# Contactor for motors up to 75 kW

**Who needs it, and why**
- Panel builders need a three-pole, coil-operated switch that starts and stops pump and fan motors from a distance.
- Fuses upstream clear faults. A separate relay guards against overload.

**Electrical**
- 400 V, 50 Hz, 250 A continuous, to IEC 60947-4-1; 8 kV impulse; cabinet air to 40 °C.
- 10 kA fault behind fuses, type 1: damaged contacts are accepted, danger to people is not.
- Control supply 220 V, 50 Hz. It must close at 85% voltage with a hot coil, within 1,100 VA closing and 60 VA holding.
- It must open by itself when control voltage fails.

**Fit**
- At most 135 wide, 175 high and 150 mm deep.
- At most 2.6 kg, so one hand can hold it during mounting.
- Upright on a panel; four M6 screws, 96 to 110 mm apart across, 130 mm up.
- Supply from above, load below. Each pole end takes bare stranded copper, 120 mm² and 50 mm² together; 4 mm hex key, 12 N m, 427 N pull on the larger cable.
- Control wires 1 to 2.5 mm², tightened from the front.
- Takes our existing auxiliary block. Its claws grip lips 17.8 and 22.2 mm across, 3.2 mm above its seat. Its slider needs a T-slot 8.4 mm wide with a 4.8 mm mouth, and at least 8 mm of travel.

**Use**
- Finger-safe from the front (IP20).
- On or off can be seen from the front.
- Main contacts can be inspected with the power cables connected.

**Business**
- 30,000 a year; works cost 45 euros or less.
- We are a switchgear maker. Our moulds have straight slides, but no lifters or unscrewing cores. Assembly is by hand at benches.

## Design

**Two gaps for one stroke**

The contact gap comes first, because the stroke, the magnet and the coil follow from it. An 8 kV impulse asks for about 8 mm of air. A single hinged contact could open one 12 mm gap, but with 3 mm of overtravel for wear it needs a 15 mm stroke, and a flexible braid for 250 A. A bridge that lands on two fixed contacts opens two 6 mm gaps in series. That gives the same 12 mm from a 9 mm stroke, with no braid. In an AC magnet the closing current rises roughly with the air gap. I estimate 950 VA at 9 mm, so 15 mm would take about 1,600 VA, over the 1,100 allowed. I choose the bridge. Its 9 mm also covers the 8 mm that the auxiliary block needs.

The magnet could stand beside the contacts. Its 84 mm core next to 95 mm of terminals makes 179 mm, and the limit is 135. So the magnet goes behind, and one carrier joins armature, three bridges and a head at the front. Everything moves along one line, at right angles to the panel.

The fixed bars are 16 x 5 mm copper. Their weakest section is at the fixing screw, where the bar widens to 20 mm round a 5.5 mm hole: 14.5 x 5 = 72.5 mm², or 3.4 A/mm² at 250 A. The bridge is 6 mm thick and 13.4 mm wide at its neck, 80 mm². Only the brazed tips are silver and tin oxide, 14 x 12 x 2 mm; the copper gets no more than a thin silver plating, for the sake of cost. Each bridge has a spring of 4.4 N/mm, compressed 5 mm at touch and 8 mm when closed: 22 N, then 35 N.

**A magnet that closes on weak voltage and lets go**

A DC coil with an economy circuit would run quietly, but it adds electronics to a 45 euro product. An AC coil cuts its own current as the gap shuts, so I take a laminated E-core and armature with 1,050 turns. The flux is 220 / (4.44 x 50 x 1,050) = 0.94 mWb. Over the 22 x 36 mm middle leg that is 1.19 T gross, and 1.31 T in the armature's 10 mm yoke. Copper rings in the two outer poles delay part of the flux, so that the pull never drops to zero between half-waves.

Two return springs of 0.70 N/mm give 27 N open and 40 N closed. The open force is about four times the moving weight. With the three contact springs the magnet holds against about 145 N. The fixed core's middle leg is ground 0.2 mm low, so that remanence can't hold the armature when the voltage fails.

The closing blow must not reach the coil. The outer poles meet first, and the armature's yoke stops 1.3 mm short of the bobbin. The core rests on two rubber cushions and may give 1 mm, which still leaves 0.3 mm. Rubber buffers take the opening blow.

**Arc gas next to live clamps**

Each break gets a chute with five steel plates at 3 mm pitch. The bridge's horns and the steel runners on the fixed bars lead the arc outward into them. A slotted fibre baffle closes each chute. Behind it the gas is still hot, and the cable clamps are only millimetres away, so each chute has its own plenum under the terminal block. The outer poles blow to the sides. The middle pole blows through two ducts between the clamps. The terminal block's floor is welded on round each clamp's cell to shut the gas out.

**Bare cable at 12 N m**

A floating box clamp presses one cable on each face of the bar, so the cable touches copper directly and the clamp carries little current. With the screw backed off, the openings are 16.6 x 16.3 mm and 16.6 x 11 mm. A steel cage would be stronger. At about 13 cm³ each, six of them would add 0.4 kg over aluminium, so I saw them from an extruded 6082-T6 section, whose walls need no draft, and tap them.

**What each shop asks of the shape**

Housing, arc cover and carrier are compression moulded in BMC, a thermoset that doesn't melt near arcs and hot contacts. BMC won't snap, so these pieces carry no barbs, and the six contact screws go into brass inserts moulded into the housing. Base, shrouds, their floors and the head are injection moulded in PA6-GF30 V0, the front plate and the plugs of the cable entries in PA6 V0 and the bobbin in PBT-GF30 V0. Since we have no lifters, every hook and barb has an opening through which a straight blade forms its underside.

At 30,000 a year with many copies in each product, dies pay for the bars, bridges, runners, arc plates and laminations. The springs are coiled, and cushions, buffers and baffles are cut on steel-rule dies. I buy the rivets, inserts, spring washers, wire clamps and all screws but those of the cable clamps.

**Order at the bench**

Tips and runners are brazed to the copper first. Cushions, core, coil and return springs are laid in the base from the front. The housing is a second group: buffers, then the carrier with its armature from behind, then fixed contacts, bridges, contact springs and head. It drops over tapered spigots on the base and takes four screws. The loaded arc cover and the front plate share two screws. The terminal blocks, with their clamps shut inside and plugs in their cable entries, push onto the bars last and snap in.

The arc cover has parallel ends, so it draws out forward between the terminal blocks while the cables stay connected.

**Check against the brief**

- Size: met, 120 x 167 x 132.5 mm with the plugs in the cable entries, 158 high without.
- Mass: missed, 2.9 kg against 2.6. The two cores weigh about 0.8 kg. Taking the 0.3 kg out of their stack would put the middle leg near 1.9 T at the same turns, which saturates it. The copper is sized by its current and the clamps are already aluminium, so I ask the buyer: may it weigh 2.9 kg?
- Panel screws: met. The slots are 14.5 mm long and centred at 103 x 130 mm. Near 96 mm the screw heads lie partly behind the terminal blocks and need a spanner from the side.
- 250 A at 40 °C: to be tested. I estimate 68 W of loss in all.
- 75 kW motor duty: to be tested.
- 8 kV: to be tested. The open gaps total 12 mm and neighbouring clamps stand 12.2 mm apart with walls between. The paths through the body's seams are the shortest, about 8 mm.
- 10 kA fault: to be tested. I expect the tips to lift at about 6 kA peak, so they may weld before the fuses clear. Type 1 allows that, but no danger to people, so the body and its welds must hold in the same test.
- Closing hot at 85%: to be tested. I estimate 50 N of pull against 27 N open, 125 against 101 as the tips touch, and at least 155 against 145 closed. The last margin is thin, and the auxiliary block's springs aren't in it yet. Their force has to be added before release. If it is too much, 1,000 turns would pull about 10% harder, for about 1,050 VA closing.
- Control power: to be tested, estimated at 950 VA closing and 45 VA holding.
- Opening when voltage fails: to be tested; the springs still push with 27 N at the end of travel.
- Power cables: both openings take their cable, about 14.2 mm across in 16.3 and 8.9 in 11, and the screws have 4 mm sockets. Torque and pull are to be tested. With a friction coefficient of 0.15 at thread and saddle, 12 N m gives about 7.7 kN, or 74 MPa on average in the cage's two walls (104 mm²). At a coefficient of 0.10 the same torque gives about 10.7 kN. I then expect the cage's corners to reach about 190 MPa, and this is the terminal's weak spot, but 6082-T6 yields at 250. In a cage die cast in A380, with drafted walls of 88 mm², the corners would reach about that alloy's 160 MPa yield at 7.7 kN already, and a cracked cage would leave a loose, hot joint.
- Control wires: to be tried with a screwdriver. A 2.5 mm² wire is about 2 mm thick, and its clamp lifts 2.8 mm. The shroud's sloping grooves lead it to the screws at about 6 degrees.
- Auxiliary block: met, with lips 17.8 and 22.2 mm across, 3.2 mm above the seat, an 8.4 mm slot with a 4.8 mm mouth, and 9 mm of travel against 8.
- Finger-safe from the front: met. The widest open way in is an 8.8 mm groove, and the test finger is 12 mm thick. From above or below, an open cable entry without its cable would admit a finger. The clamp behind it is live, so each entry is closed by a tight push-in plug. Its plate laps the entry's edge, and the fitter pulls it out by its tab, with pliers, only for a cable.
- On or off visible: met, by a flag in the front plate and by the head, which stands 7 mm proud when off.
- Contacts inspected with cables on: met, after two screws.
- Moulds and benches: met. All slides pull straight, and the final build goes in from the front except for the terminal blocks.
- 45 euros: not fully costed, but likely missed with the tips as drawn. The plain AC coil, thick silver only at the tips and stamped metalwork serve it; extruded clamp cages may cost more than cast ones. The twelve tips still hold about 35 g of silver, which at 1 euro a gram takes 35 of the 45 euros. They have to become smaller or thinner, as far as wear allows, and the whole must be priced before moulds are ordered.

design.py (build123d, millimetres) builds the pieces and their assembly, and ends with product, the parts list, where each made piece names the folder of its shop programs. Its other words: bodies: what moves as one, the first standing still; joins: how the copies of a body hold; joints: a tree, each at 0 in the pose drawn; stops: copies that meet at the end of a range; followers: pushed along until they touch; springs: their two ends; order: each copy with the way it comes from, and how far; show: about six seconds of the product at work; stands: false if it is held, hung or bolted down; mounted: what a wall, door or bench holds; set: formed after fitting; pushed: stays until it is moved on; in_place: wound, tied or threaded where it sits; yearly: how many are made in a year; spec: the ratings, loads, sizes and flows of such a product; tools: tool points with their payload; harnesses: wires and cables with their ends, holds and runs, cut to length. Part 1 of 2:

FILE: design.py
"""Three-pole AC block contactor, 250 A thermal, 220 V coil.

Pieces are drawn with x across, y up and z out from the panel; POSE stands them upright.
"""
from math import cos, radians, sin, tan

from build123d import *


DRAFT, WALL, PLAY, SLIP = 0.5, 2.5, 0.3, 0.1  # PLAY and SLIP: a side, for running and for slip fits
SIDES = (1, -1)
HEIGHT, POLE_PITCH = 158, 34
POLES = (-POLE_PITCH, 0, POLE_PITCH)
PARTITIONS = (-POLE_PITCH / 2, POLE_PITCH / 2)
CONTACT_GAP, OVERTRAVEL = 6, 3
STROKE = CONTACT_GAP + OVERTRAVEL

# Base
BASE, BASE_Z = (120, 156), 8
PLINTH, PLINTH_Z = (118, 101.6), 14
MOUNT_SLOT, MOUNT_AT = (14.5, 6.7), (51.5, 65)  # four M6 panel screws on 96 to 110 x 130; 6.5 clear after draft
MOUNT_PAD, MOUNT_PAD_X = (18, 14), 48  # solid down to the panel under each washer
CHANNELS, CHANNEL_Z = ((62, 17), (37.5, 17), (-40.5, 14), (-62, 17)), 4  # middle, width
END_BOX_W, END_BOX_Z, BAY_Z = 82, 39.7, 28
BAY_RIBS = ((-40, 1.4), (-10.2, 5), (21, 2), (39.6, 2.2))  # x, width
TONGUE_SLOTS, TONGUE_SLOT_W, TONGUE_Z, NICKS = (-17.5, -2.3), 5.5, 14, (-33.5, 22)
EJECTOR_MARKS, EJECTOR_X, EJECTOR_DEPTH = ((4, 73), (5.5, 55.5)), 47.5, 0.2  # diameter, y
SPIGOT, SPIGOT_AT, SPIGOT_H = (12, 2), 36, 5
BACK_RIBS, BACK_RIB, BASE_BOSS, BASE_PILOT, BASE_PILOT_DEPTH = (-28, 10, 28), 1.8, (9, 10), 2.8, 8.8

# Magnet
CORE_L, STACK, YOKE, MID_LEG, OUTER_LEG, OVER_EARS = 84, 36, 11, 22, 12, 98
CORE_H, ARMATURE_H, REMANENCE_GAP = 18.5, 23, 0.2  # the armature's middle leg never leaves the bobbin
ARMATURE_YOKE = 10  # clear of the bobbin's flange, also while the cushions give
LEG_X = (CORE_L - OUTER_LEG) / 2
CUSHION, CUSHION_R, CUSHION_SQUEEZE, WELL_Z = (6, 41, 4), 2, 0.4, 2.2
BUFFER, BUFFER_PROUD = (8, 30, 3), 1.2  # the opening blow squeezes it 0.7
CORE_Z = WELL_Z + CUSHION[2] - CUSHION_SQUEEZE
POLE_FACE_Z = CORE_Z + CORE_H
ARMATURE_Z = POLE_FACE_Z + STROKE + ARMATURE_H
RING, RING_WEB, RING_T, RING_DEPTH, RING_STAKED = (9, 40), 1.5, 1.2, 2, (1.8, 1)
RIVET_D, RIVET_HOLE, RIVET_HEAD, CORE_RIVETS, ARMATURE_RIVETS = 3, 3.1, 5.2, (5, 12.5), (6, 16)
KEY_W, KEY_T, KEY_HEAD, KEY_DEPTH, KEY_STAKED = 10, 1.5, (14, 2.5), 4.5, (12.5, 2.5, 1.2)

# Coil
BOBBIN_Z, FLANGE_Z = CORE_Z + YOKE, 36
BOBBIN, FRONT_FLANGE_H, BOBBIN_WALL, TUBE_WALL, BOBBIN_FLOAT = (58, 70), 74, 1.8, 1.2, 0.2
CORE_BORE, BORE, LEAD_IN = (MID_LEG + 0.5, STACK + 0.5), (MID_LEG + 2, STACK + 2), 0.6  # close on the core, clear of the armature
TUBE = (BORE[0] + 2 * TUBE_WALL, BORE[1] + 2 * TUBE_WALL)
WINDING, WINDING_R, WRAP_T, LEAD_X, LEAD_Z, LEAD_HOLE = (53, 67), 14.5, 0.4, 10, 31.7, 2
ARM_W, ARM_NOTCH, CROSSBAR_Y, CROSSBAR_H, SEAT_H, SEAT_RIB = 42, 43, 54.5, 6, 12, 1.2
COIL_TERMINALS, TERMINAL_Y, TERMINAL_Z = (-17.5, 15.5), 69.5, 31.3  # a screwdriver reaches them along the shroud's grooves
TERMINAL_W, TERMINAL_T, TERMINAL_TOP, TAIL_END, COIL_SCREW_D = 8, 3, 3.8, 11, 3.5
STUD_D, STUD_HOLE, STUD_BELOW, STUD_HEAD_D, STUD_HEAD_H = 2.3, 2.5, 6.5, 4, 1.2
COIL_SCREW_L, COIL_SCREW_PITCH, WIRE_CLAMP = 7, 0.6, (8.2, 8.2, 1)
TAB_W, TAB_Z = 9, 33
TABS = [x - (TERMINAL_W + TAB_W) / 2 - PLAY for x in COIL_TERMINALS]
TAG_X, TAG_W = 30.3, 15.5

# Housing and arc cover
BODY, FLANGE_W, FLANGE_TOP = (96.4, 100.6), 117.4, 19
DIP, DIP_DEPTH = 25, 2
HOUSING_SCREW_AT, FLANGE_HOLE, COVER_SCREW_Y = (54, 44.3), 3.9, 26
COVER_SCREWS = [(s * POLE_PITCH / 2, s * COVER_SCREW_Y) for s in SIDES]
CARRIER_Z, BAR_Z = ARMATURE_Z + 3, 64
DECK_Z = CARRIER_Z + BUFFER_PROUD
SEAM_Z, COVER_Z, FRONT_Z = 75, 110.5, 114
SEAM_RAMP, SEAM_TAB_Y, SEAM_TAB, SEAM_CREST = 2, 23.5, (16, -6), (20, 3)
SIDE_WINDOWS = (((5, 25), 21.2, 33.5), ((5.5, 5), 16, 54.5), ((4, 14), 0, 60))  # size, y, z
BOSS, BOSS_Y, GUIDE_RIB, GUIDE_X, THICK_WALL = (14, 15), 41.5, 3, 27, 3
SKIRT, TAB_LAP, SLEEVE_D, SLEEVE_H = 1.5, (21, 4), 7, 3
CHAMBER_W, CHUTE_W, ROOF_Z, END_WALL = 21.2, 18.6, 94, 5.5
HOLLOW_W, HOLLOW_Y, HOLLOW_Z, CLIP_NOTCH = 6, 40, 65, (4.9, 12)

# Current path
BAR_W, BAR_T, BAR_START, BAR_END = 16, 5, 9.5, 76
BAR_EYE, BAR_SCREW_Y, BAR_SCREW_D, BAR_HOLE, WASHER_T = (20, 11), 41, 5, 5.5, 0.5
INSERT_D, INSERT_L, INSERT_THREAD, INSERT_WAIST = 7, 12, 10.5, (6.2, 3)
SCREW_HOLE, PILOT_D, PILOT_DEPTH = 4.5, 3.6, 10.3
TIP, TIP_Y = (14, 12, 2), 16
BAR_TOP = BAR_Z + BAR_T
BRIDGE_Z, BRIDGE_T = BAR_TOP + 2 * TIP[2] + CONTACT_GAP, 6
NECK, HORN_Y, HORN_ANGLE, HORN_W, HORN_L, PEG_D, PEG_H = (13.4, 12.2), 22, 35, 9, 6, 4.8, 1.5
RUNNER_T, RUNNER_START, RUNNER_KNEE, RUNNER_END, RUNNER_RISE, RUNNER_FORK = 1.5, 22.4, 27.4, 46, 3.5, 10.6
ARC_PLATE, ARC_T, ARC_Y, ARC_Z, ARC_PITCH, ARC_COUNT = (21, 21), 1.2, 27, 77, 3, 5
ARC_NOTCH, ARC_THROAT = (14, 7.5), 12
BAFFLE_T, BAFFLE_TIGHT, BAFFLE_SLOT, BAFFLE_SLOTS, SILL_Z, SILL_H = 1.5, 0.1, (3, 15), (-6, 0, 6), SEAM_Z - 1, 2.8

# Carrier and springs
CARRIER, COLUMN, COLUMN_Z, WINDOW_Z, GUIDE_H = (89.4, 42), (20.6, 12), 104, 101, 7
CHEEK_W, CHEEK_H, EAR = 44, 9, (13, 20)
RETURN_AT, RETURN_PEG, RETURN_PEG_BORE, RETURN_PEG_H = (15, 28), 10, 5.5, 5
RAIL_NECK, RAIL_HEAD, RAIL_STEP, RAIL_L = 5, 9, 3, 6
SIDE_SOCKET, SIDE_SOCKET_Z = (3.2, 3.2), 64.5
RETURN_SPRING = dict(wire=0.9, outer=12, active_coils=7, free_length=40, fitted_length=ARMATURE_Z - FLANGE_Z)
CONTACT_SPRING = dict(wire=1, outer=7.5, active_coils=8.5, free_length=21, fitted_length=WINDOW_Z - BRIDGE_Z - BRIDGE_T)

SKIN, CUP_D, CUP_Z, RECESS = 2, 9, 104, 0.7
HEAD, HEAD_Z, HEAD_BEVEL = (17, 8.8), 121, (2.7, 2)
PIP, PIP_Z, PIP_H, PIP_NOTCH = (1.8, 5), 118, 1.4, (2.6, 4.4)
T_MOUTH, T_SLOT, T_LIP = 4.8, 8.4, 1.6
FLAG_X, FLAG, FLAG_Z, FLAG_ARM_Z = 16, (4.6, 4), 112, 107
FLAG_SLOT, FIN_PLAY = (19.7, 6.2), 0.15
LATCH, LATCH_GAP, LATCH_BARB, RAIL_PLAY = (4, 0.8), 1, 0.35, 0.15
POLARISER_D, POLARISER_AT, POLARISER_Z = 7, (32, 26), 98.5
LABEL_X, LABEL, TOP_LABEL_Y, TOP_LABEL = 15.3, (9, 10), 9.4, (7, 7)
HOOK_Z, HOOK_LIP = 119, 1.8
HOOKS = ((4.8, 2.3, 11, 8.6), (8, 1.3, -11.7, 9.2))  # inner x, stem width, y, length
STOP_X, STOP_W, STOPS = 6.85, 4.1, ((5.8, 2), (-6.5, 2.8))  # y, height
GRILLE_Y, GRILLE_Z, GRILLE_PITCH, GRILLE_RIBS, GRILLE_RIB, GRILLE_RAIL = -12.4, 118, 2.8, 5, (0.9, 4.2), (17, 1.5)
SLIT, SLIT_X, SLIT_Y = (7, 3.4), 4, -9.7

# Terminal blocks
SHROUD, SHROUD_Z, SHROUD_Y, SHROUD_DRAFT = (95, 92.5), 86.25, 55.5, 3
SHROUD_BACK, SHROUD_FRONT = SHROUD_Z - SHROUD[1] / 2, SHROUD_Z + SHROUD[1] / 2
GROOVE_W, GROOVE_FRONT, GROOVE_BACK = 8.8, 2.5, 13
KEY_SLOT, KEY_SLOT_Z, CLAMP_Y = 5.7, 124, 66
FRONT_ENTRY, FRONT_ENTRY_Z, REAR_ENTRY, REAR_ENTRY_Z, ENTRY_ARCH = (19, 16.5), 77, (18, 12), 59, 3
PLUG_LAP, PLUG_T, PLUG_RIM, PLUG_DEPTH, PLUG_TIGHT, PLUG_TAB, PLUG_TOP = 1.5, 1.5, 1, 2.5, 0.1, (8, 1.5), 4.5
FLOOR_KNEE, FLOOR_NOSE, SIDE_VENT_Y, SIDE_VENT_L = 116, 2, 51.3, 29
CELL, GROOVE_HOLLOW, FLOOR_RIB_H, WELD_STEP, WELD_MELT, NOSE_HOLLOW = (22.4, 88), 7.8, 3, 0.9, 0.3, (89, 11)
CLIP, CLIP_X, CLIP_Z, CLIP_TIP, BARB, BARB_Y = (1.8, 7), 15.9, 69, 37, 0.7, HOLLOW_Y - 0.15
BARRIER_X, BARRIER_T, BARRIER_RIB, BARRIER_Y, BARRIER_END, COLLAR = 19.1, 1.5, 2.4, 47, 108, (20, 8.6)
PLENUM_Z, PLENUM_L, PORT, PORT_X, VENT, VENT_Z = 91.5, 32, (3.6, 26), 15.4, (4, 22), 62
CAGE_W, CAGE_L, CAGE_T, CAGE_R, CAGE_BACK, CAGE_GUARD = 16.6, 20, 2.6, 0.8, 53, 10.5
CAGE_YOKE, CAGE_RIB, CAGE_THREAD = 8, 18, 15
SADDLE_D, SADDLE_T, SADDLE_Z, SADDLE_HOLE, SADDLE_SINK = 16, 3, 85.3, 5.3, 8.3
CLAMP_D, CLAMP_PITCH, CLAMP_L, SHANK_D, THREAD_START, SOCKET, SOCKET_H = 10, 1.5, 39, 9, 1, 4, 6
PIVOT_D, PIVOT_L, PIVOT_FLARE, SCREW_STOP, SCREW_STOP_X = 5, 1.6, 1.1, (2.2, 4), 4

# Worked out from the above
MIDDLE = [(0, 0)]
UPWARD = Plane((0, 0, 0), x_dir=(-1, 0, 0), z_dir=(0, 1, 0))
END_BOX = (END_BOX_W, (BASE[1] - PLINTH[1]) / 2)
END_BOX_Y = (BASE[1] + PLINTH[1]) / 4
NOTCH, NOTCH_R = (9.5, NECK[1]), 0.5
NOTCH_X = (NECK[0] + NOTCH[0]) / 2
RING_STAKED_X = (RING[0] - RING_STAKED[0]) / 2
SEAT_Y = TERMINAL_Y + TERMINAL_TOP - SEAT_H / 2
ARM_Z = FLANGE_Z - BOBBIN_WALL
RETURN_SEATS = [(s * RETURN_AT[0], s * RETURN_AT[1]) for s in SIDES]
SEAM_X = POLE_PITCH + CHAMBER_W / 2 + SKIRT
BAFFLE, BAFFLE_Y, BAFFLE_Z = (CHAMBER_W + BAFFLE_TIGHT,) * 2, ARC_Y + ARC_PLATE[1] + SLIP, SILL_Z + CHAMBER_W / 2
DUCT_WALLS = [x + s * (GROOVE_HOLLOW + SKIN) / 2 for x in PARTITIONS for s in SIDES]
RAIL_TOP = COLUMN_Z + 2 * RAIL_STEP
CLAMP_Z = SADDLE_Z + SADDLE_T
CAGE_FRONT = CLAMP_Z + PLAY


def pad(size, places, start, end, radius=0, plane=Plane.XY, draft=DRAFT, mode=Mode.ADD):
    """Rectangles (w, h) or circles (d), sketched at start and extruded to end; they narrow by the draft."""
    with BuildSketch() as outline:
        if not isinstance(size, tuple):
            Circle(size / 2)
        elif radius:
            RectangleRounded(*size, radius)
        else:
            Rectangle(*size)
    feature = extrude(outline.sketch, abs(end - start), taper=draft, mode=Mode.PRIVATE)
    way = Rot(0 if end > start else 180, 0, 0)
    add([plane.location * Pos(u, v, start) * way * feature for u, v in places], mode=mode)


def pocket(*sizes, **options):
    pad(*sizes, **options, mode=Mode.SUBTRACT)


def prism(corners, plane, width, mode=Mode.ADD, draft=0):
    """A polygon, extruded to both sides of its plane."""
    with BuildSketch() as outline:
        Polygon(*corners, align=None)
    half = extrude(outline.sketch, width / 2, taper=draft, mode=Mode.PRIVATE)
    add(plane.location * (half + half.mirror(Plane.XY)), mode=mode)


def blank(corners, thickness):
    """A stamped outline from corners (x, y, radius)."""
    with BuildSketch() as outline:
        Polygon(*[corner[:2] for corner in corners], align=None)
        for x, y, radius in corners:
            fillet(outline.vertices().sort_by_distance((x, y, 0))[0], radius)
    extrude(outline.sketch, thickness, dir=(0, 0, 1))


def mirrored(half):
    """A whole outline from its right half; a third number is a corner's radius."""
    return half + [(-x, *rest) for x, *rest in reversed(half) if x]


def grown(size, by):
    return (size[0] + 2 * by, size[1] + 2 * by)


def four(x, y):
    return [(a * x, b * y) for a in SIDES for b in SIDES]


def at_poles(*levels):
    return [(x, level) for x in POLES for level in levels]


def body_at(z):
    """Housing, arc cover and front plate share one drafted outline."""
    return grown(BODY, -(z - PLINTH_Z) * tan(radians(DRAFT)))


def base_hollows():
    """All that is cored out of the base from behind."""
    with BuildPart() as hollows:
        pad(grown(BASE, -WALL), MIDDLE, 0, CHANNEL_Z, 1)
        pad(grown(PLINTH, -WALL), MIDDLE, 0, PLINTH_Z - WALL, 1)
        pad(grown((END_BOX_W, BASE[1]), -WALL), MIDDLE, 0, PLINTH_Z - WALL)
        pad(grown(END_BOX, -WALL), [(0, END_BOX_Y)], 0, BAY_Z - WALL)
        pad(grown(END_BOX, -WALL), [(0, -END_BOX_Y)], 0, END_BOX_Z - WALL)
        pocket(grown((OVER_EARS, CUSHION[1]), WALL + PLAY), MIDDLE, PLINTH_Z, 0, 2)
        pocket((BACK_RIB, BASE[1]), [(x, 0) for x in BACK_RIBS], END_BOX_Z, 0)
        pocket((BASE[0], BACK_RIB), [(0, s * STACK / 2) for s in SIDES], PLINTH_Z, 0)
        pocket(BASE_BOSS, four(*HOUSING_SCREW_AT), PLINTH_Z, 0, 2)
        for y, width in CHANNELS:
            pad((BASE[0] + 2, width), [(0, y)], 0, CHANNEL_Z)
        pocket(MOUNT_PAD, four(MOUNT_PAD_X, MOUNT_AT[1]), CHANNEL_Z, 0, 1)
        pad((END_BOX_W - 2 * WALL, 8), [(0, BASE[1] / 2)], 0, 2)
        pad((2, 8), [(x, BASE[1] / 2) for x in NICKS], 0, CHANNEL_Z)
        pad((TONGUE_SLOT_W, 8), [(x, BASE[1] / 2) for x in TONGUE_SLOTS], 0, TONGUE_Z)
    return hollows.part


def make_base():
    with BuildPart() as base:
        pad(BASE, MIDDLE, 0, BASE_Z, 3)
        fillet(base.edges().group_by(Axis.Z)[-1], 0.6)
        pad(grown(PLINTH, 0.2), MIDDLE, BASE_Z, PLINTH_Z, 1)
        pad(END_BOX, [(0, s * END_BOX_Y) for s in SIDES], 0, END_BOX_Z)
        # Bays for the coil's terminals and tag
        for (left, a), (right, b) in zip(BAY_RIBS, BAY_RIBS[1:]):
            start, end = left + a / 2, right - b / 2
            pocket((end - start, END_BOX[1] + 2), [((start + end) / 2, END_BOX_Y)], END_BOX_Z, BAY_Z)
        pocket((END_BOX_W - 8, 11), [(0, CROSSBAR_Y)], END_BOX_Z, BAY_Z)
        pad((TAB_W, 2), [(x, BASE[1] / 2 - 1.3) for x in TABS], BAY_Z, TAB_Z - PLAY)
        pocket((3, END_BOX[1] + 2), [(BAY_RIBS[2][0], END_BOX_Y)], END_BOX_Z, END_BOX_Z - 3)
        add(base_hollows(), mode=Mode.SUBTRACT)
        # Well for the core and its cushions
        pocket(grown((OVER_EARS, STACK), 2 * SLIP), MIDDLE, PLINTH_Z, WELL_Z)
        pocket(grown(CUSHION, PLAY), [(s * LEG_X, 0) for s in SIDES], PLINTH_Z, WELL_Z)
        with BuildSketch(Plane.XY.offset(BASE_Z)):
            with Locations(*four(*MOUNT_AT)):
                SlotOverall(*MOUNT_SLOT)
        extrude(amount=-BASE_Z, taper=DRAFT, mode=Mode.SUBTRACT)
        pocket(BASE_PILOT, four(*HOUSING_SCREW_AT), PLINTH_Z, PLINTH_Z - BASE_PILOT_DEPTH)
        for diameter, y in EJECTOR_MARKS:
            pocket(diameter, four(EJECTOR_X, y), BASE_Z, BASE_Z - EJECTOR_DEPTH)
        # Tapered spigots centre the housing before the armature reaches the coil
        x, y = (side / 2 - WALL - SLIP - SPIGOT[1] / 2 for side in BODY)
        pad(SPIGOT, four(SPIGOT_AT, y), PLINTH_Z, PLINTH_Z + SPIGOT_H, draft=6)
        pad(SPIGOT[::-1], four(x, SPIGOT_AT), PLINTH_Z, PLINTH_Z + SPIGOT_H, draft=6)
    return base.part


def seam_tooth(size, y):
    half, rise = size[0] / 2, size[1]
    return [(y + along, z) for along, z in mirrored([(half, SEAM_Z), (half - SEAM_RAMP, SEAM_Z + rise)])]


def seam_teeth(size, middles, inner):
    """Steps of the seam between housing and arc cover, on both side walls from x = inner outward."""
    with BuildPart() as teeth:
        for side in SIDES:
            for y in middles:
                prism(seam_tooth(size, y), Plane.YZ.offset(side * (inner + WALL)), 2 * WALL)
        pad(BODY, MIDDLE, PLINTH_Z, COVER_Z, mode=Mode.INTERSECT)
    return teeth.part


def side_windows(side):
    with BuildPart() as windows:
        for size, y, z in SIDE_WINDOWS:
            pad(size, {(y, z), (-y, z)}, side * (SEAM_X + THICK_WALL), side * (POLE_PITCH + COLUMN[0] / 2), plane=Plane.YZ)
    return windows.part


def make_housing():
    with BuildPart() as housing:
        pad((FLANGE_W, BODY[1]), MIDDLE, PLINTH_Z, FLANGE_TOP, 1)
        fillet(housing.edges().group_by(Axis.Z)[-1], 0.5)
        dip = mirrored([(DIP / 2, FLANGE_TOP), (DIP / 2 - DIP_DEPTH, FLANGE_TOP - DIP_DEPTH)])
        prism(dip, Plane.YZ, FLANGE_W, Mode.SUBTRACT)
        pad(BODY, MIDDLE, PLINTH_Z, SEAM_Z)
        pocket(FLANGE_HOLE, four(*HOUSING_SCREW_AT), FLANGE_TOP, PLINTH_Z)
        # Magnet room: four ribs guide the carrier and keep the bobbin; the rim holds the core's ears down
        pocket(grown(BODY, -WALL), MIDDLE, PLINTH_Z, DECK_Z, 1)
        rib_start, rib_end = CARRIER[1] / 2 + PLAY, BODY[1] / 2 - 1.5
        pad((GUIDE_RIB, rib_end - rib_start), four(GUIDE_X, (rib_start + rib_end) / 2), DECK_Z, FLANGE_Z + BOBBIN_FLOAT)
        pad(BOSS, at_poles(BOSS_Y, -BOSS_Y), DECK_Z, BAR_Z - INSERT_L - WALL, 3)
        pocket((ARM_NOTCH, 8), [(0, BODY[1] / 2)], PLINTH_Z, FLANGE_Z + BOBBIN_FLOAT)
        pocket(grown(BUFFER, 0.7), [(x, 0) for x in PARTITIONS], DECK_Z, CARRIER_Z + BUFFER[2], CUSHION_R)
        # A trough for each pole, with seats for its two fixed contacts and the terminal blocks' collars
        pocket((CHAMBER_W + 2 * (SKIRT + SLIP), BODY[1] + 2), at_poles(0), SEAM_Z, BAR_TOP)
        pocket(grown((SKIRT, TAB_LAP[0]), SLIP), four(SEAM_X - SKIRT / 2, SEAM_TAB_Y), SEAM_Z, BAR_TOP - TAB_LAP[1])
        pocket((BAR_W + 2 * PLAY, BODY[1] + 2), at_poles(0), BAR_TOP, BAR_Z)
        ends = at_poles(BODY[1] / 2, -BODY[1] / 2)
        pocket(grown((BAR_EYE[0], BODY[1] - 2 * EYE_START), PLAY), ends, BAR_TOP, BAR_Z)
        pocket(grown((COLLAR[0], BODY[1] - 2 * BARRIER_Y), SLIP), ends, BAR_Z, BAR_Z + (BAR_T - COLLAR[1]) / 2 - SLIP)
        pocket(grown(COLUMN, 0.35), at_poles(0), BAR_TOP, DECK_Z)
        add([Pos(x, y, BAR_Z) * make_insert(tapped=False) for x, y in at_poles(BAR_SCREW_Y, -BAR_SCREW_Y)], mode=Mode.SUBTRACT)
        # Hollow partitions, with notches for the terminal blocks' clips and barriers
        pocket((HOLLOW_W, 2 * HOLLOW_Y), [(x, 0) for x in PARTITIONS], SEAM_Z, HOLLOW_Z)
        pocket(CLIP_NOTCH, four((POLE_PITCH + HOLLOW_W - CLIP_NOTCH[0]) / 2, HOLLOW_Y + 5), SEAM_Z, HOLLOW_Z)
        # A fin shuts the slot by which the cover passes over the flag
        fin = (FLAG_SLOT[0] - CHAMBER_W / 2, FLAG_SLOT[1])
        pad(grown(fin, -FIN_PLAY), [(FLAG_SLOT[0] - fin[0] / 2, 0)], HOLLOW_Z, FLAG_ARM_Z - STROKE - 1)
        # Sleeves insulate the cover screws where they cross the seam
        pad((HOLLOW_W + 2, 10), [*COVER_SCREWS, (PARTITIONS[1], 0)], HOLLOW_Z, SEAM_Z)
        pad(SLEEVE_D, COVER_SCREWS, SEAM_Z, SEAM_Z + SLEEVE_H)
        pocket(SCREW_HOLE, COVER_SCREWS, SEAM_Z + SLEEVE_H, SEAM_Z)
        pocket(PILOT_D, COVER_SCREWS, SEAM_Z, SEAM_Z - PILOT_DEPTH)
        add(seam_teeth(SEAM_CREST, [0], SEAM_X + SLIP))
        add(seam_teeth(SEAM_TAB, [SEAM_TAB_Y, -SEAM_TAB_Y], SEAM_X - SKIRT / 2), mode=Mode.SUBTRACT)
        for side in SIDES:
            add(side_windows(side), mode=Mode.SUBTRACT)
    return housing.part


def chute_mouths(side):
    """Three arc chutes, open to one end of the cover: a slot for each plate, a seat for the baffle, grooves for the barriers."""
    start = side * BODY[1] / 2

    def opening(width, places, top, end, draft=DRAFT):
        pad((width, top - SILL_Z), [(x, (top + SILL_Z) / 2) for x in places], start, side * end, plane=UPWARD, draft=draft)

    with BuildPart() as mouths:
        opening(CHUTE_W, POLES, ROOF_Z, ARC_Y - SKIN)
        opening(CHAMBER_W, POLES, SILL_Z + CHAMBER_W, BAFFLE_Y, draft=0)
        opening(BARRIER_T + PLAY, (BARRIER_X, -BARRIER_X), BARRIER_END + PLAY, BARRIER_Y - PLAY)
        levels = [ARC_Z + k * ARC_PITCH + ARC_T / 2 for k in range(ARC_COUNT)]
        pad(grown((ARC_PLATE[0], ARC_T), SLIP), at_poles(*levels), start, side * ARC_Y, plane=UPWARD, draft=0)
    return mouths.part


def pole_chambers():
    """Room for each bridge and column, for the head's flag and pip, and for the housing's sleeves and crest."""
    with BuildPart() as chambers:
        pad((CHAMBER_W, 2 * (ARC_Y - SKIN) + 1), at_poles(0), SEAM_Z, ROOF_Z - 0.5)
        pad(grown(COLUMN, SLIP), at_poles(0), ROOF_Z - 0.5, COVER_Z - THICK_WALL)
        pad(FLAG_SLOT, [(FLAG_SLOT[0] / 2, 0)], HOLLOW_Z, COVER_Z)
        pad(grown(PIP_NOTCH, 0.4), [(0, -HEAD[1] / 2)], ROOF_Z - 0.5, COVER_Z)
        pad(SLEEVE_D + 0.5, COVER_SCREWS, SEAM_Z, SEAM_Z + SLEEVE_H + PLAY)
        for side in SIDES:
            prism(seam_tooth(SEAM_CREST, 0), Plane.YZ.offset(side * (SEAM_X + WALL)), 2 * WALL)
    return chambers.part


def make_arc_cover():
    with BuildPart() as cover:
        # Its ends are parallel, so that it draws out between the terminal blocks
        prism(mirrored([(body_at(z)[0] / 2, z) for z in (SEAM_Z, COVER_Z)]), Plane.XZ, body_at(SEAM_Z)[1])
        # Cored from the front, under the front plate
        width, height = body_at(COVER_Z)[0] - 2 * WALL, body_at(COVER_Z)[1] - 2 * END_WALL
        tower = COLUMN[1] / 2 + THICK_WALL
        pocket((width, height / 2 - tower), [(0, s * (height / 2 + tower) / 2) for s in SIDES], COVER_Z, ROOF_Z + THICK_WALL, 2)
        pocket((HOLLOW_W, height - 2), [(x, 0) for x in PARTITIONS], COVER_Z, SEAM_Z + THICK_WALL, 1)
        pad(grown((HOLLOW_W, FLAG_SLOT[1]), WALL), [(PARTITIONS[1], 0)], SEAM_Z + THICK_WALL, COVER_Z)
        pad(CUP_D + 2, COVER_SCREWS, SEAM_Z + THICK_WALL, CUP_Z - SKIN)
        pocket(SCREW_HOLE + 0.5, COVER_SCREWS, CUP_Z - SKIN, SEAM_Z)
        # A front plate that is upside down stands on this post before it can press the head in
        pad(POLARISER_D, [(-POLARISER_AT[0], -POLARISER_AT[1])], ROOF_Z + THICK_WALL, COVER_Z)
        # Skirts lap the seam from end to end on both sides of each pole
        skirts = [(x + s * (CHAMBER_W + SKIRT) / 2, 0) for x in POLES for s in SIDES]
        pad((SKIRT, body_at(SEAM_Z)[1]), skirts, SEAM_Z, BAR_TOP + PLAY)
        pad((SKIRT, TAB_LAP[0]), four(SEAM_X - SKIRT / 2, SEAM_TAB_Y), SEAM_Z, BAR_TOP - TAB_LAP[1] + PLAY)
        add(seam_teeth(SEAM_TAB, [SEAM_TAB_Y, -SEAM_TAB_Y], SEAM_X - SKIRT / 2))
        # A sill ties each pair of skirts and closes the frame round the baffle
        inner, outer = RUNNER_END + 2 * PLAY, body_at(SEAM_Z)[1] / 2
        pad((CHAMBER_W + SKIRT, outer - inner), at_poles(*[s * (inner + outer) / 2 for s in SIDES]), SEAM_Z, SILL_Z - SILL_H)
        add(pole_chambers(), mode=Mode.SUBTRACT)
        for side in SIDES:
            add(chute_mouths(side), mode=Mode.SUBTRACT)
        pocket(grown(HEAD, 3 * PLAY), MIDDLE, COVER_Z, COVER_Z - THICK_WALL)
    return cover.part


def hook_windows():
    """The room under the lips of the four accessory hooks and the ribs of the catch, open through the plate."""
    with BuildPart() as windows:
        for x, stem, y, length in HOOKS:
            places = [(s * (x + stem + HOOK_LIP / 2 + 0.1), y) for s in SIDES]
            pad((HOOK_LIP + 0.2, length + 0.2), places, FRONT_Z - SKIN, HOOK_Z - HOOK_LIP)
        pad(SLIT, [(s * SLIT_X, SLIT_Y) for s in SIDES], FRONT_Z - SKIN, FRONT_Z)
    return windows.part


def make_front_plate():
    with BuildPart() as plate:
        pad(body_at(COVER_Z), MIDDLE, COVER_Z, FRONT_Z, 1.2)
        fillet(plate.edges().group_by(Axis.Z)[-1], 0.8)
        pocket(grown(body_at(COVER_Z), -SKIN), MIDDLE, COVER_Z, FRONT_Z - SKIN, 1)
        pad(CUP_D + 3, COVER_SCREWS, FRONT_Z - SKIN, CUP_Z - SKIN)
        pocket(CUP_D, COVER_SCREWS, FRONT_Z, CUP_Z)
        pocket(CUP_D + 1.2, COVER_SCREWS, FRONT_Z, FRONT_Z - 1, draft=45)
        pocket(SCREW_HOLE, COVER_SCREWS, CUP_Z, CUP_Z - SKIN)
        pad(grown(HEAD, SKIN), MIDDLE, FRONT_Z - SKIN, COVER_Z)  # a collar guides the head through the whole stroke
        # A hollow pin lets it go on one way up only
        pad(POLARISER_D, [POLARISER_AT], FRONT_Z - SKIN, POLARISER_Z)
        pocket(POLARISER_D - 2.2, [POLARISER_AT], POLARISER_Z, FRONT_Z - SKIN)
        # Label recesses; windows for the head, its pip and the flag
        pocket(LABEL, [(s * LABEL_X, 0) for s in SIDES], FRONT_Z, FRONT_Z - RECESS)
        pocket(TOP_LABEL, [(0, TOP_LABEL_Y)], FRONT_Z, FRONT_Z - RECESS)
        pocket(grown(HEAD, PLAY), MIDDLE, FRONT_Z, COVER_Z)
        pocket(PIP_NOTCH, [(0, -HEAD[1] / 2)], FRONT_Z, COVER_Z)
        pocket(grown(FLAG, 0.5), [(FLAG_X, 0)], FRONT_Z, COVER_Z)
        # Hooks with their end stops, and the ribbed catch
        for x, stem, y, length in HOOKS:
            pad((stem + HOOK_LIP, length), [(s * (x + (stem + HOOK_LIP) / 2), y) for s in SIDES], FRONT_Z, HOOK_Z)
        for y, height in STOPS:
            pad((STOP_W, height), [(s * STOP_X, y) for s in SIDES], FRONT_Z, HOOK_Z)
        pad((STOP_W, STOPS[1][1]), [(s * STOP_X / 2, STOPS[1][0]) for s in SIDES], FRONT_Z, GRILLE_Z)
        add(hook_windows(), mode=Mode.SUBTRACT)
        pad(GRILLE_RAIL, [(0, GRILLE_Y)], FRONT_Z, GRILLE_Z - 0.4)
        ribs = [((k - GRILLE_RIBS // 2) * GRILLE_PITCH, GRILLE_Y) for k in range(GRILLE_RIBS)]
        pad(GRILLE_RIB, ribs, FRONT_Z, GRILLE_Z)
    return plate.part


def carrier_windows(side):
    """Half of each bridge window, narrow where it guides the bridge's neck, and one slot for the key."""
    start = side * (COLUMN[1] / 2 + 0.5)
    with BuildPart() as windows:
        for width, sill in ((NECK[0] + 0.4, BRIDGE_Z), (BAR_W + 0.4, BRIDGE_Z + GUIDE_H)):
            pad((width, WINDOW_Z - sill + 0.1), at_poles((WINDOW_Z + sill) / 2), start, 0, plane=UPWARD)
        pad(grown((KEY_W, KEY_T), SLIP), [(0, ARMATURE_Z - KEY_DEPTH)], side * CARRIER[1] / 2, side * STACK / 2,
            plane=UPWARD, draft=0)
    return windows.part


def column_hollows():
    with BuildPart() as hollows:
        pad(grown(COLUMN, -WALL), at_poles(0), ARMATURE_Z, BRIDGE_Z - THICK_WALL, 1)
    return hollows.part


def side_socket(side):
    """Takes the peg of a side auxiliary block or reversing interlock, behind the housing's middle window."""
    face = POLE_PITCH + COLUMN[0] / 2
    with BuildPart() as socket:
        pad(SIDE_SOCKET, [(0, SIDE_SOCKET_Z)], side * (face + 1), side * (face - WALL - PLAY), plane=Plane.YZ)
    return socket.part


def make_carrier():
    with BuildPart() as carrier:
        pad(CARRIER, MIDDLE, ARMATURE_Z, CARRIER_Z, 2)
        pad(EAR, [(s * RETURN_AT[0], s * (RETURN_AT[1] + (EAR[0] - EAR[1]) / 2)) for s in SIDES], ARMATURE_Z, CARRIER_Z, 5)
        cheek = (CARRIER[1] - STACK) / 2 - 0.2
        pad((CHEEK_W, cheek), [(0, s * (CARRIER[1] - cheek) / 2) for s in SIDES], ARMATURE_Z, ARMATURE_Z - CHEEK_H)
        pad(COLUMN, at_poles(0), CARRIER_Z, COLUMN_Z)
        add(column_hollows(), mode=Mode.SUBTRACT)
        for side in SIDES:
            add([carrier_windows(side), side_socket(side)], mode=Mode.SUBTRACT)
        # Spring pegs, coned where they find their springs blind, and the T-rail for the coupling head
        pad(PEG_D, at_poles(0), WINDOW_Z + 0.5, WINDOW_Z - PEG_H)
        pad(RETURN_PEG, RETURN_SEATS, ARMATURE_Z, ARMATURE_Z - RETURN_PEG_H, draft=10)
        pocket(RETURN_PEG_BORE, RETURN_SEATS, ARMATURE_Z - RETURN_PEG_H, ARMATURE_Z)
        neck, head, step = RAIL_NECK / 2, RAIL_HEAD / 2, COLUMN_Z + RAIL_STEP
        prism(mirrored([(neck, COLUMN_Z), (neck, step), (head, step), (head, RAIL_TOP)]), Plane.XZ, RAIL_L)
    return carrier.part


def rail_slot():
    """The head's T-slot for the carrier's rail, shut at the top, and the gap that frees the latch in its roof."""
    span, roof = (-HEAD[1] / 2, RAIL_L / 2), RAIL_TOP + RAIL_PLAY
    with BuildPart() as slot:
        pad(grown(LATCH, LATCH_GAP), [(0, roof + LATCH[1] / 2)], *span, plane=UPWARD)
        pocket((LATCH[0], 2 * LATCH[1]), [(0, roof)], *span, plane=UPWARD, draft=-DRAFT)
        pad(grown((RAIL_HEAD, RAIL_STEP), RAIL_PLAY), [(0, RAIL_TOP - RAIL_STEP / 2)], *span, plane=UPWARD)
        pad(grown((RAIL_NECK, 2 * RAIL_STEP), RAIL_PLAY), [(0, COLUMN_Z + 1)], *span, plane=UPWARD)
    return slot.part


def latch_window():
    """The room above the latch's barb, open through the top of the head."""
    with BuildPart() as window:
        pad((LATCH[0] + LATCH_GAP, 1.1), [(0, RAIL_TOP - 0.4)], HEAD[1] / 2, -RAIL_L / 2 - SLIP, plane=UPWARD, draft=0)
    return window.part


def head_slot():
    """The T-slot that takes a front block's slider, open upward."""
    top, floor, depth = HEAD[1] / 2, 1 - HEAD[1] / 2, HEAD_Z - T_LIP - FRONT_Z
    with BuildPart() as slot:
        pad((T_SLOT, depth), [(0, FRONT_Z + depth / 2)], top, floor, plane=UPWARD)
        pad((T_MOUTH, 2 * T_LIP + 1), [(0, HEAD_Z)], top, floor, plane=UPWARD)
    return slot.part


def make_coupling_head():
    half = HEAD[0] / 2
    left, right = FLAG_X - FLAG[0] / 2, FLAG_X + FLAG[0] / 2
    with BuildPart() as head:
        outline = mirrored([(half, COLUMN_Z), (half, HEAD_Z - HEAD_BEVEL[1]), (half - HEAD_BEVEL[0], HEAD_Z)])
        prism(outline, Plane.XZ, HEAD[1], draft=DRAFT)
        flag = [(half - 1, FLAG_ARM_Z), (right, FLAG_ARM_Z), (right, FLAG_Z), (left, FLAG_Z),
                (left, FLAG_ARM_Z + WALL), (half - 1, FLAG_ARM_Z + WALL)]
        prism(flag, Plane.XZ, FLAG[1], draft=DRAFT)
        pad(PIP, [(0, PIP_Z)], -HEAD[1] / 2, -HEAD[1] / 2 - PIP_H, plane=UPWARD)
        add(head_slot(), mode=Mode.SUBTRACT)
        # It hangs on the carrier's rail, and its latch snaps under the rail's lower end
        add(rail_slot(), mode=Mode.SUBTRACT)
        catch, roof = -RAIL_L / 2 - SLIP, RAIL_TOP + RAIL_PLAY
        prism([(catch, roof + SLIP), (catch, RAIL_TOP - LATCH_BARB), (catch - PLAY, RAIL_TOP - LATCH_BARB),
               (-HEAD[1] / 2, roof), (-HEAD[1] / 2, roof + SLIP)], Plane.YZ, LATCH[0] - 2 * SLIP)
        add(latch_window(), mode=Mode.SUBTRACT)
    return head.part


def groove_side(drop, y):
    """The side view of all between the grooves' sloping floor, lowered by drop, and the level y."""
    top = HEIGHT / 2 - drop
    return [(top - GROOVE_BACK, SHROUD_BACK), (top - GROOVE_FRONT, SHROUD_FRONT), (y, SHROUD_FRONT), (y, SHROUD_BACK)]


def shroud_cells():
    """A cell for each clamp, with two ribs that its screw backs against, and an exhaust duct under each groove."""
    roof = CLAMP_Y + CAGE_L / 2 + PLAY
    with BuildPart() as cells:
        pad((GROOVE_HOLLOW, CELL[1]), [(x, SHROUD_Z) for x in PARTITIONS], SHROUD_Y, HEIGHT / 2, plane=UPWARD)
        prism(groove_side(SKIN, SHROUD_Y), Plane.YZ, SHROUD[0], Mode.INTERSECT)
        pad(CELL, at_poles(SHROUD_Z), SHROUD_Y, roof, plane=UPWARD)
        ribs = [(x + s * SCREW_STOP_X, CLAMP_Z + CLAMP_L + SCREW_STOP[1] / 2) for x in POLES for s in SIDES]
        pocket(SCREW_STOP, ribs, roof, SHROUD_Y, plane=UPWARD)
        # A step round each cell's mouth takes the floor's weld tongue
        pad(grown(CELL, WELD_STEP), at_poles(SHROUD_Z), SHROUD_Y, SHROUD_Y + FLOOR_RIB_H, plane=UPWARD)
    return cells.part


def make_shroud():
    top = HEIGHT / 2
    with BuildPart() as grooves:
        pad((GROOVE_W, SHROUD[1] + 2), [(x, SHROUD_Z) for x in PARTITIONS], top, SHROUD_Y, plane=UPWARD)
        prism(groove_side(0, top), Plane.YZ, SHROUD[0], Mode.INTERSECT)
    with BuildPart() as key_slots:
        with BuildSketch(Plane.XY.offset(KEY_SLOT_Z)):
            with Locations(*at_poles(top)):
                SlotCenterToCenter(2 * (top - CLAMP_Y), KEY_SLOT, rotation=90)
        extrude(amount=SHROUD_FRONT - KEY_SLOT_Z)
    with BuildPart() as shroud:
        pad(SHROUD, [(0, SHROUD_Z)], SHROUD_Y, top, plane=UPWARD, draft=SHROUD_DRAFT)
        fillet(shroud.edges() - shroud.edges().group_by(Axis.Y)[0], 1)
        add([grooves.part, key_slots.part, shroud_cells()], mode=Mode.SUBTRACT)
        pocket(VENT, [(x, VENT_Z) for x in PARTITIONS], top, SHROUD_Y, 1, UPWARD)  # in the grooves' floors
        # Two cable entries a pole, one on each side of the contact bar
        with BuildSketch(UPWARD.offset(top)):
            with Locations(*at_poles(FRONT_ENTRY_Z)):
                Rectangle(*FRONT_ENTRY)
            half, back, front = REAR_ENTRY[0] / 2, REAR_ENTRY_Z - REAR_ENTRY[1] / 2, REAR_ENTRY_Z + REAR_ENTRY[1] / 2
            for x in POLES:
                with BuildLine():
                    Polyline((x + half, back), (x + half, front), (x - half, front), (x - half, back))
                    ThreePointArc((x - half, back), (x, back - ENTRY_ARCH), (x + half, back))
                make_face()
        extrude(amount=-3, mode=Mode.SUBTRACT)
    return shroud.part


def floor_hollows():
    """The room behind each barb, open through the floor, and the coring of its nose."""
    with BuildPart() as windows:
        places = [(s * (CLIP_X - CLIP[0] / 2 - BARB), CLIP_Z) for s in SIDES]
        pad((2.2, CLIP[1] + 0.6), places, SHROUD_Y, BARB_Y, plane=UPWARD)
        pad(NOSE_HOLLOW, [(0, FLOOR_KNEE + 1.5)], SHROUD_Y, SHROUD_Y - 2.2, 1, UPWARD)
        pocket((WALL, NOSE_HOLLOW[1] + 2), [(x, FLOOR_KNEE + 1.5) for x in DUCT_WALLS], SHROUD_Y - WALL, SHROUD_Y, plane=UPWARD)
    return windows.part


def make_shroud_floor():
    under, level = SHROUD_Y - WALL, body_at(BAR_TOP)[1] / 2
    seat = [(body_at(SHROUD_BACK)[1] / 2, SHROUD_BACK), (level, BAR_TOP), (level, FLOOR_KNEE)]
    with BuildPart() as floor:
        pad(grown(SHROUD, -0.2), [(0, SHROUD_Z)], SHROUD_Y, BAFFLE_Y, 1, UPWARD)
        # Each chute has its own plenum, shut off from the clamps; a post and the cross rib back its baffle
        inner, outer = BARRIER_X + BARRIER_RIB / 2, SHROUD[0] / 2 - WALL
        back, front = SHROUD_BACK + WALL, PLENUM_Z - PLENUM_L / 2 - SKIN
        for z, length in ((PLENUM_Z, PLENUM_L), ((back + front) / 2, front - back)):
            pocket((2 * BARRIER_X - BARRIER_RIB, length), [(0, z)], BAFFLE_Y, under, 1, UPWARD)
            pocket((outer - inner, length), [(s * (inner + outer) / 2, z) for s in SIDES], BAFFLE_Y, under, 1, UPWARD)
        pad((8, SKIN), at_poles(SILL_Z + CHAMBER_W - SKIN), under, BAFFLE_Y, plane=UPWARD)
        # It lies flat on the drafted housing and on the cover
        nose = [(SHROUD_Y - FLOOR_NOSE, SHROUD_FRONT), (BARRIER_Y, SHROUD_FRONT), (BARRIER_Y, SHROUD_BACK)]
        prism(seat + nose, Plane.YZ, SHROUD[0], Mode.SUBTRACT)
        # The outer poles vent to the sides, the middle one through the shroud's ducts
        pocket((3 * WALL, SIDE_VENT_L), [(s * outer, PLENUM_Z) for s in SIDES], BAFFLE_Y, SIDE_VENT_Y, plane=UPWARD)
        pocket(PORT, [(s * PORT_X, PLENUM_Z) for s in SIDES], under, SHROUD_Y, 1, UPWARD)
        # Barriers between the poles and a collar round each bar enter the body
        start = HOLLOW_Z + PLAY
        pad((BARRIER_T, BARRIER_END - start), [(s * BARRIER_X, (BARRIER_END + start) / 2) for s in SIDES], under, BARRIER_Y, plane=UPWARD)
        pad(COLLAR, at_poles(BAR_Z + BAR_T / 2), under, BARRIER_Y, plane=UPWARD)
        pocket(grown((BAR_W, BAR_T), PLAY), at_poles(BAR_Z + BAR_T / 2), BARRIER_Y, SHROUD_Y, plane=UPWARD)
        # Wedge tongues melt into the shroud as shear welds, all round each clamp's cell and across the ducts' ends
        crest = SHROUD_Y + FLOOR_RIB_H
        pad(grown(CELL, WELD_STEP + WELD_MELT), at_poles(SHROUD_Z), SHROUD_Y, crest, plane=UPWARD, draft=7)
        pocket(CELL, at_poles(SHROUD_Z), crest, SHROUD_Y, plane=UPWARD)
        ends = [(x, SHROUD_Z + s * (CELL[1] - SKIN - SLIP) / 2) for x in PARTITIONS for s in SIDES]
        pad((GROOVE_HOLLOW + 2 * WELD_MELT, SKIN), ends, SHROUD_Y, crest, plane=UPWARD, draft=7)
        # Clips into the housing
        pad(CLIP, [(s * CLIP_X, CLIP_Z) for s in SIDES], under, CLIP_TIP, plane=UPWARD)
        root = CLIP_X - CLIP[0] / 2
        barb = [(root + 1, BARB_Y), (root - BARB, BARB_Y), (root - BARB, BARB_Y - 0.6), (root + 0.4, CLIP_TIP), (root + 1, CLIP_TIP)]
        for s in SIDES:
            prism([(s * x, y) for x, y in barb], Plane.XY.offset(CLIP_Z), CLIP[1] - 0.6)
        add(floor_hollows(), mode=Mode.SUBTRACT)
    return floor.part


def make_entry_plug(entry, arch=0):
    """Keeps fingers out of a cable entry: its rim grips the entry, its plate laps the edge, and pliers pull it by its tab."""
    with BuildPart() as plug:
        plate = grown((entry[0], entry[1] + arch), PLUG_LAP)
        pad(plate, [(0, -arch / 2)], 0, PLUG_T, 1, UPWARD)
        pad(grown(entry, PLUG_TIGHT / 2), MIDDLE, 0, -PLUG_DEPTH, plane=UPWARD)
        pocket(grown(entry, -PLUG_RIM), MIDDLE, -PLUG_DEPTH, 0, plane=UPWARD)
        pad(PLUG_TAB, MIDDLE, PLUG_T, PLUG_TOP, plane=UPWARD)
    return plug.part


def make_clamp_cage(tapped=True):
    """Floating double box clamp to IEC 60947-1, for stranded cables to 120 and 50 mm2; its deep back masks the entry behind it.

    Sawn from an extruded section, with a rib that lengthens the thread.
    """
    back, front, crest = CAGE_BACK - CAGE_GUARD, CAGE_FRONT + CAGE_YOKE, CAGE_FRONT + CAGE_THREAD
    span = (-CAGE_L / 2, CAGE_L / 2)
    with BuildPart() as cage:
        pad((CAGE_W + 2 * CAGE_T, front - back), [(0, (front + back) / 2)], *span, 2 * CAGE_R, UPWARD, 0)
        pad((CAGE_RIB, crest - front + 1), [(0, (crest + front - 1) / 2)], *span, CAGE_R, UPWARD, 0)
        pocket((CAGE_W, CAGE_FRONT - CAGE_BACK), [(0, (CAGE_FRONT + CAGE_BACK) / 2)], *span, CAGE_R, UPWARD, 0)
        if tapped:
            pocket(CLAMP_D, MIDDLE, CAGE_FRONT, CAGE_FRONT + CAGE_THREAD, draft=0)
    return cage.part


def make_clamp_saddle():
    """Swivels on the screw's pivot, so that it presses the front cable across the cage's whole width without twisting it."""
    with BuildPart() as saddle:
        pad(SADDLE_D, MIDDLE, 0, SADDLE_T, draft=0)
        with Locations((0, 0, SADDLE_T)):
            CounterSinkHole(SADDLE_HOLE / 2, SADDLE_SINK / 2, counter_sink_angle=90)
    return saddle.part


def make_clamp_screw(staked=True):
    with BuildPart() as screw:
        pad(SHANK_D, MIDDLE, 0, THREAD_START, draft=0)
        pad(CLAMP_D, MIDDLE, THREAD_START, CLAMP_L, draft=0)
        pad(PIVOT_D, MIDDLE, 0, -PIVOT_L, draft=0)
        if staked:  # its pivot is flared loosely in the saddle
            pad(PIVOT_D + 2 * PIVOT_FLARE, MIDDLE, -PIVOT_L - PIVOT_FLARE, -PIVOT_L, draft=45)
        else:
            pad(PIVOT_D, MIDDLE, -PIVOT_L, -PIVOT_L - 1.5 * PIVOT_FLARE, draft=0)
        with BuildSketch(Plane.XY.offset(CLAMP_L)):
            RegularPolygon(SOCKET / 2, 6, major_radius=False)
        extrude(amount=-SOCKET_H, mode=Mode.SUBTRACT)
    return screw.part


# Stamped outlines
EYE_START, EYE_END = BAR_SCREW_Y - BAR_EYE[1] / 2, BAR_SCREW_Y + BAR_EYE[1] / 2
BAR_OUTLINE = mirrored([(BAR_W / 2, BAR_START, 1.5), (BAR_W / 2, EYE_START, 2.5), (BAR_EYE[0] / 2, EYE_START + 3, 2.5),
                        (BAR_EYE[0] / 2, EYE_END - 3, 2.5), (BAR_W / 2, EYE_END, 2.5), (BAR_W / 2, BAR_END, 1.5)])
ARC_OUTLINE = mirrored([(0, ARC_THROAT, 1.5), (ARC_NOTCH[0] / 2, ARC_NOTCH[1], 1), (ARC_NOTCH[0] / 2, 0, 0.6),
                        (ARC_PLATE[0] / 2, 0, 0.6), (ARC_PLATE[0] / 2, ARC_PLATE[1], 0.6)])
KEY_END = CARRIER[1] / 2
KEY_TAIL = KEY_END + SLIP + KEY_STAKED[1]
KEY_OUTLINE = mirrored([(KEY_W / 2, -KEY_TAIL, 0.8), (KEY_W / 2, KEY_END + 0.8, 0.8), (KEY_HEAD[0] / 2, KEY_END + 0.8, 0.8),
                        (KEY_HEAD[0] / 2, KEY_END + 0.8 + KEY_HEAD[1], 0.8)])
TERMINAL_OUTLINE = mirrored([(TERMINAL_W / 2, -TAIL_END, 1.5), (TERMINAL_W / 2, TERMINAL_TOP, 1.5)])


def make_fixed_contact():
    with BuildPart() as bar:
        blank(BAR_OUTLINE, BAR_T)
        with Locations((0, BAR_SCREW_Y)):
            Hole(BAR_HOLE / 2)
    return bar.part


def make_arc_runner():
    """Leads the arc's foot up to the plates; the contact screw lies sunk in its fork."""
    crest = RUNNER_KNEE + RUNNER_RISE / tan(radians(HORN_ANGLE))
    low, high = RUNNER_T / 2, RUNNER_T / 2 + RUNNER_RISE
    with BuildPart() as runner:
        with BuildSketch(Plane.YZ):
            with BuildLine():
                FilletPolyline((RUNNER_START, low), (RUNNER_KNEE, low), (crest, high), (RUNNER_END, high), radius=1.5 * RUNNER_T)
            trace(line_width=RUNNER_T)
        extrude(amount=BAR_W / 2, both=True)
        with BuildSketch(), Locations((0, RUNNER_END)):
            SlotCenterToCenter(2 * (RUNNER_END - BAR_SCREW_Y), RUNNER_FORK, rotation=90)
        extrude(amount=RUNNER_RISE + RUNNER_T, mode=Mode.SUBTRACT)
    return runner.part


def make_arc_baffle():
    """Keeps a chute's plates in their slots and its flame off the terminal block."""
    with BuildPart() as baffle:
        with BuildSketch():
            RectangleRounded(*BAFFLE, NOTCH_R)
            with Locations(*[(x, 0) for x in BAFFLE_SLOTS]):
                SlotOverall(*BAFFLE_SLOT[::-1], rotation=90, mode=Mode.SUBTRACT)
        extrude(amount=BAFFLE_T)
    return baffle.part


def make_arc_plate():
    with BuildPart() as plate:
        blank(ARC_OUTLINE, ARC_T)
    return plate.part

def make_armature_key(staked=True):
    with BuildPart() as key:
        blank(KEY_OUTLINE, KEY_T)
        if staked:  # its tail is pinched wider than the carrier's slot
            tail, inset = [(0, KEY_STAKED[1] / 2 - KEY_TAIL)], (KEY_T - KEY_STAKED[2]) / 2
            pocket(KEY_STAKED[:2], tail, 0, KEY_T, draft=0)
            pad(KEY_STAKED[:2], tail, inset, KEY_T - inset, 0.8, draft=0)
    return key.part


def make_coil_terminal():
    with BuildPart() as terminal:
        blank(TERMINAL_OUTLINE, TERMINAL_T)
        Hole(COIL_SCREW_D / 2)
        with Locations((0, -STUD_BELOW)):
            Hole(STUD_HOLE / 2)
    return terminal.part


def make_bridge():
    radius, angle = 1.5 * BRIDGE_T, radians(HORN_ANGLE)
    lead = radius * tan(angle / 2)
    knee = (HORN_Y + lead, BRIDGE_T / 2)
    horn = (knee[0] + (lead + HORN_L) * cos(angle), knee[1] + (lead + HORN_L) * sin(angle))
    with BuildPart() as bridge:
        with BuildSketch(Plane.YZ):
            with BuildLine():
                FilletPolyline(*mirrored([horn, knee]), radius=radius)
            trace(line_width=BRIDGE_T)
        extrude(amount=BAR_W / 2, both=True)
        pocket(NOTCH, [(s * NOTCH_X, 0) for s in SIDES], 0, BRIDGE_T, NOTCH_R, draft=0)
        pocket((BAR_W, BAR_W), four((HORN_W + BAR_W) / 2, HORN_Y + BAR_W / 2), 0, 2 * BRIDGE_T, NOTCH_R, draft=0)
        # A half-sheared peg seats the spring
        pad(PEG_D, MIDDLE, BRIDGE_T, BRIDGE_T + PEG_H, draft=0)
        pocket(PEG_D, MIDDLE, 0, PEG_H, draft=0)
    return bridge.part


def make_contact_tip():
    with BuildPart() as tip:
        pad(TIP[:2], MIDDLE, 0, TIP[2], 1.5, draft=0)
        chamfer(tip.edges().group_by(Axis.Z)[-1], 0.4)
    return tip.part


def e_stack(height, yoke, rivets, gap, sunk):
    """An E of laminations, its back on z = 0; the middle leg is short by gap, and its rivet lies flush."""
    inner = LEG_X - OUTER_LEG / 2
    half = [(CORE_L / 2, 0), (CORE_L / 2, height), (inner, height), (inner, yoke), (MID_LEG / 2, yoke), (MID_LEG / 2, height - gap)]
    prism(mirrored(half), Plane.XZ, STACK)
    holes = [(0, rivets[-1])] + [(s * LEG_X, z) for s in SIDES for z in rivets]
    pocket(RIVET_HOLE, holes, -STACK / 2, STACK / 2, plane=UPWARD, draft=0)
    for side in SIDES if sunk else ():
        pocket(RIVET_HEAD, holes[:1], side * STACK / 2, side * (STACK - RIVET_HEAD + RIVET_D) / 2, plane=UPWARD, draft=45)


def make_fixed_core(stock=0):
    with BuildPart() as core:
        pad((OVER_EARS, STACK), MIDDLE, 0, PLINTH_Z - CORE_Z, draft=0)  # the cushions press its ears against the housing's rim
        e_stack(CORE_H + stock, YOKE, CORE_RIVETS, REMANENCE_GAP, not stock)
        # Two grooves in each outer pole, undercut for the staked shading ring
        floor = CORE_H - RING_DEPTH
        for size, x, z in (((RING_WEB + SLIP, 2 * RING_DEPTH), (RING[0] - RING_WEB) / 2, CORE_H),
                           (RING_STAKED, RING_STAKED_X, floor + RING_STAKED[1] / 2)):
            pocket(size, [(a * LEG_X + b * x, z) for a in SIDES for b in SIDES], -STACK / 2, STACK / 2, plane=UPWARD, draft=0)
    return core.part


def make_armature(stock=0):
    with BuildPart() as armature:
        e_stack(ARMATURE_H + stock, ARMATURE_YOKE, ARMATURE_RIVETS, 0, not stock)
        pocket(grown((KEY_W, KEY_T), SLIP), [(0, KEY_DEPTH)], -STACK / 2, STACK / 2, plane=UPWARD, draft=0)
    return armature.part
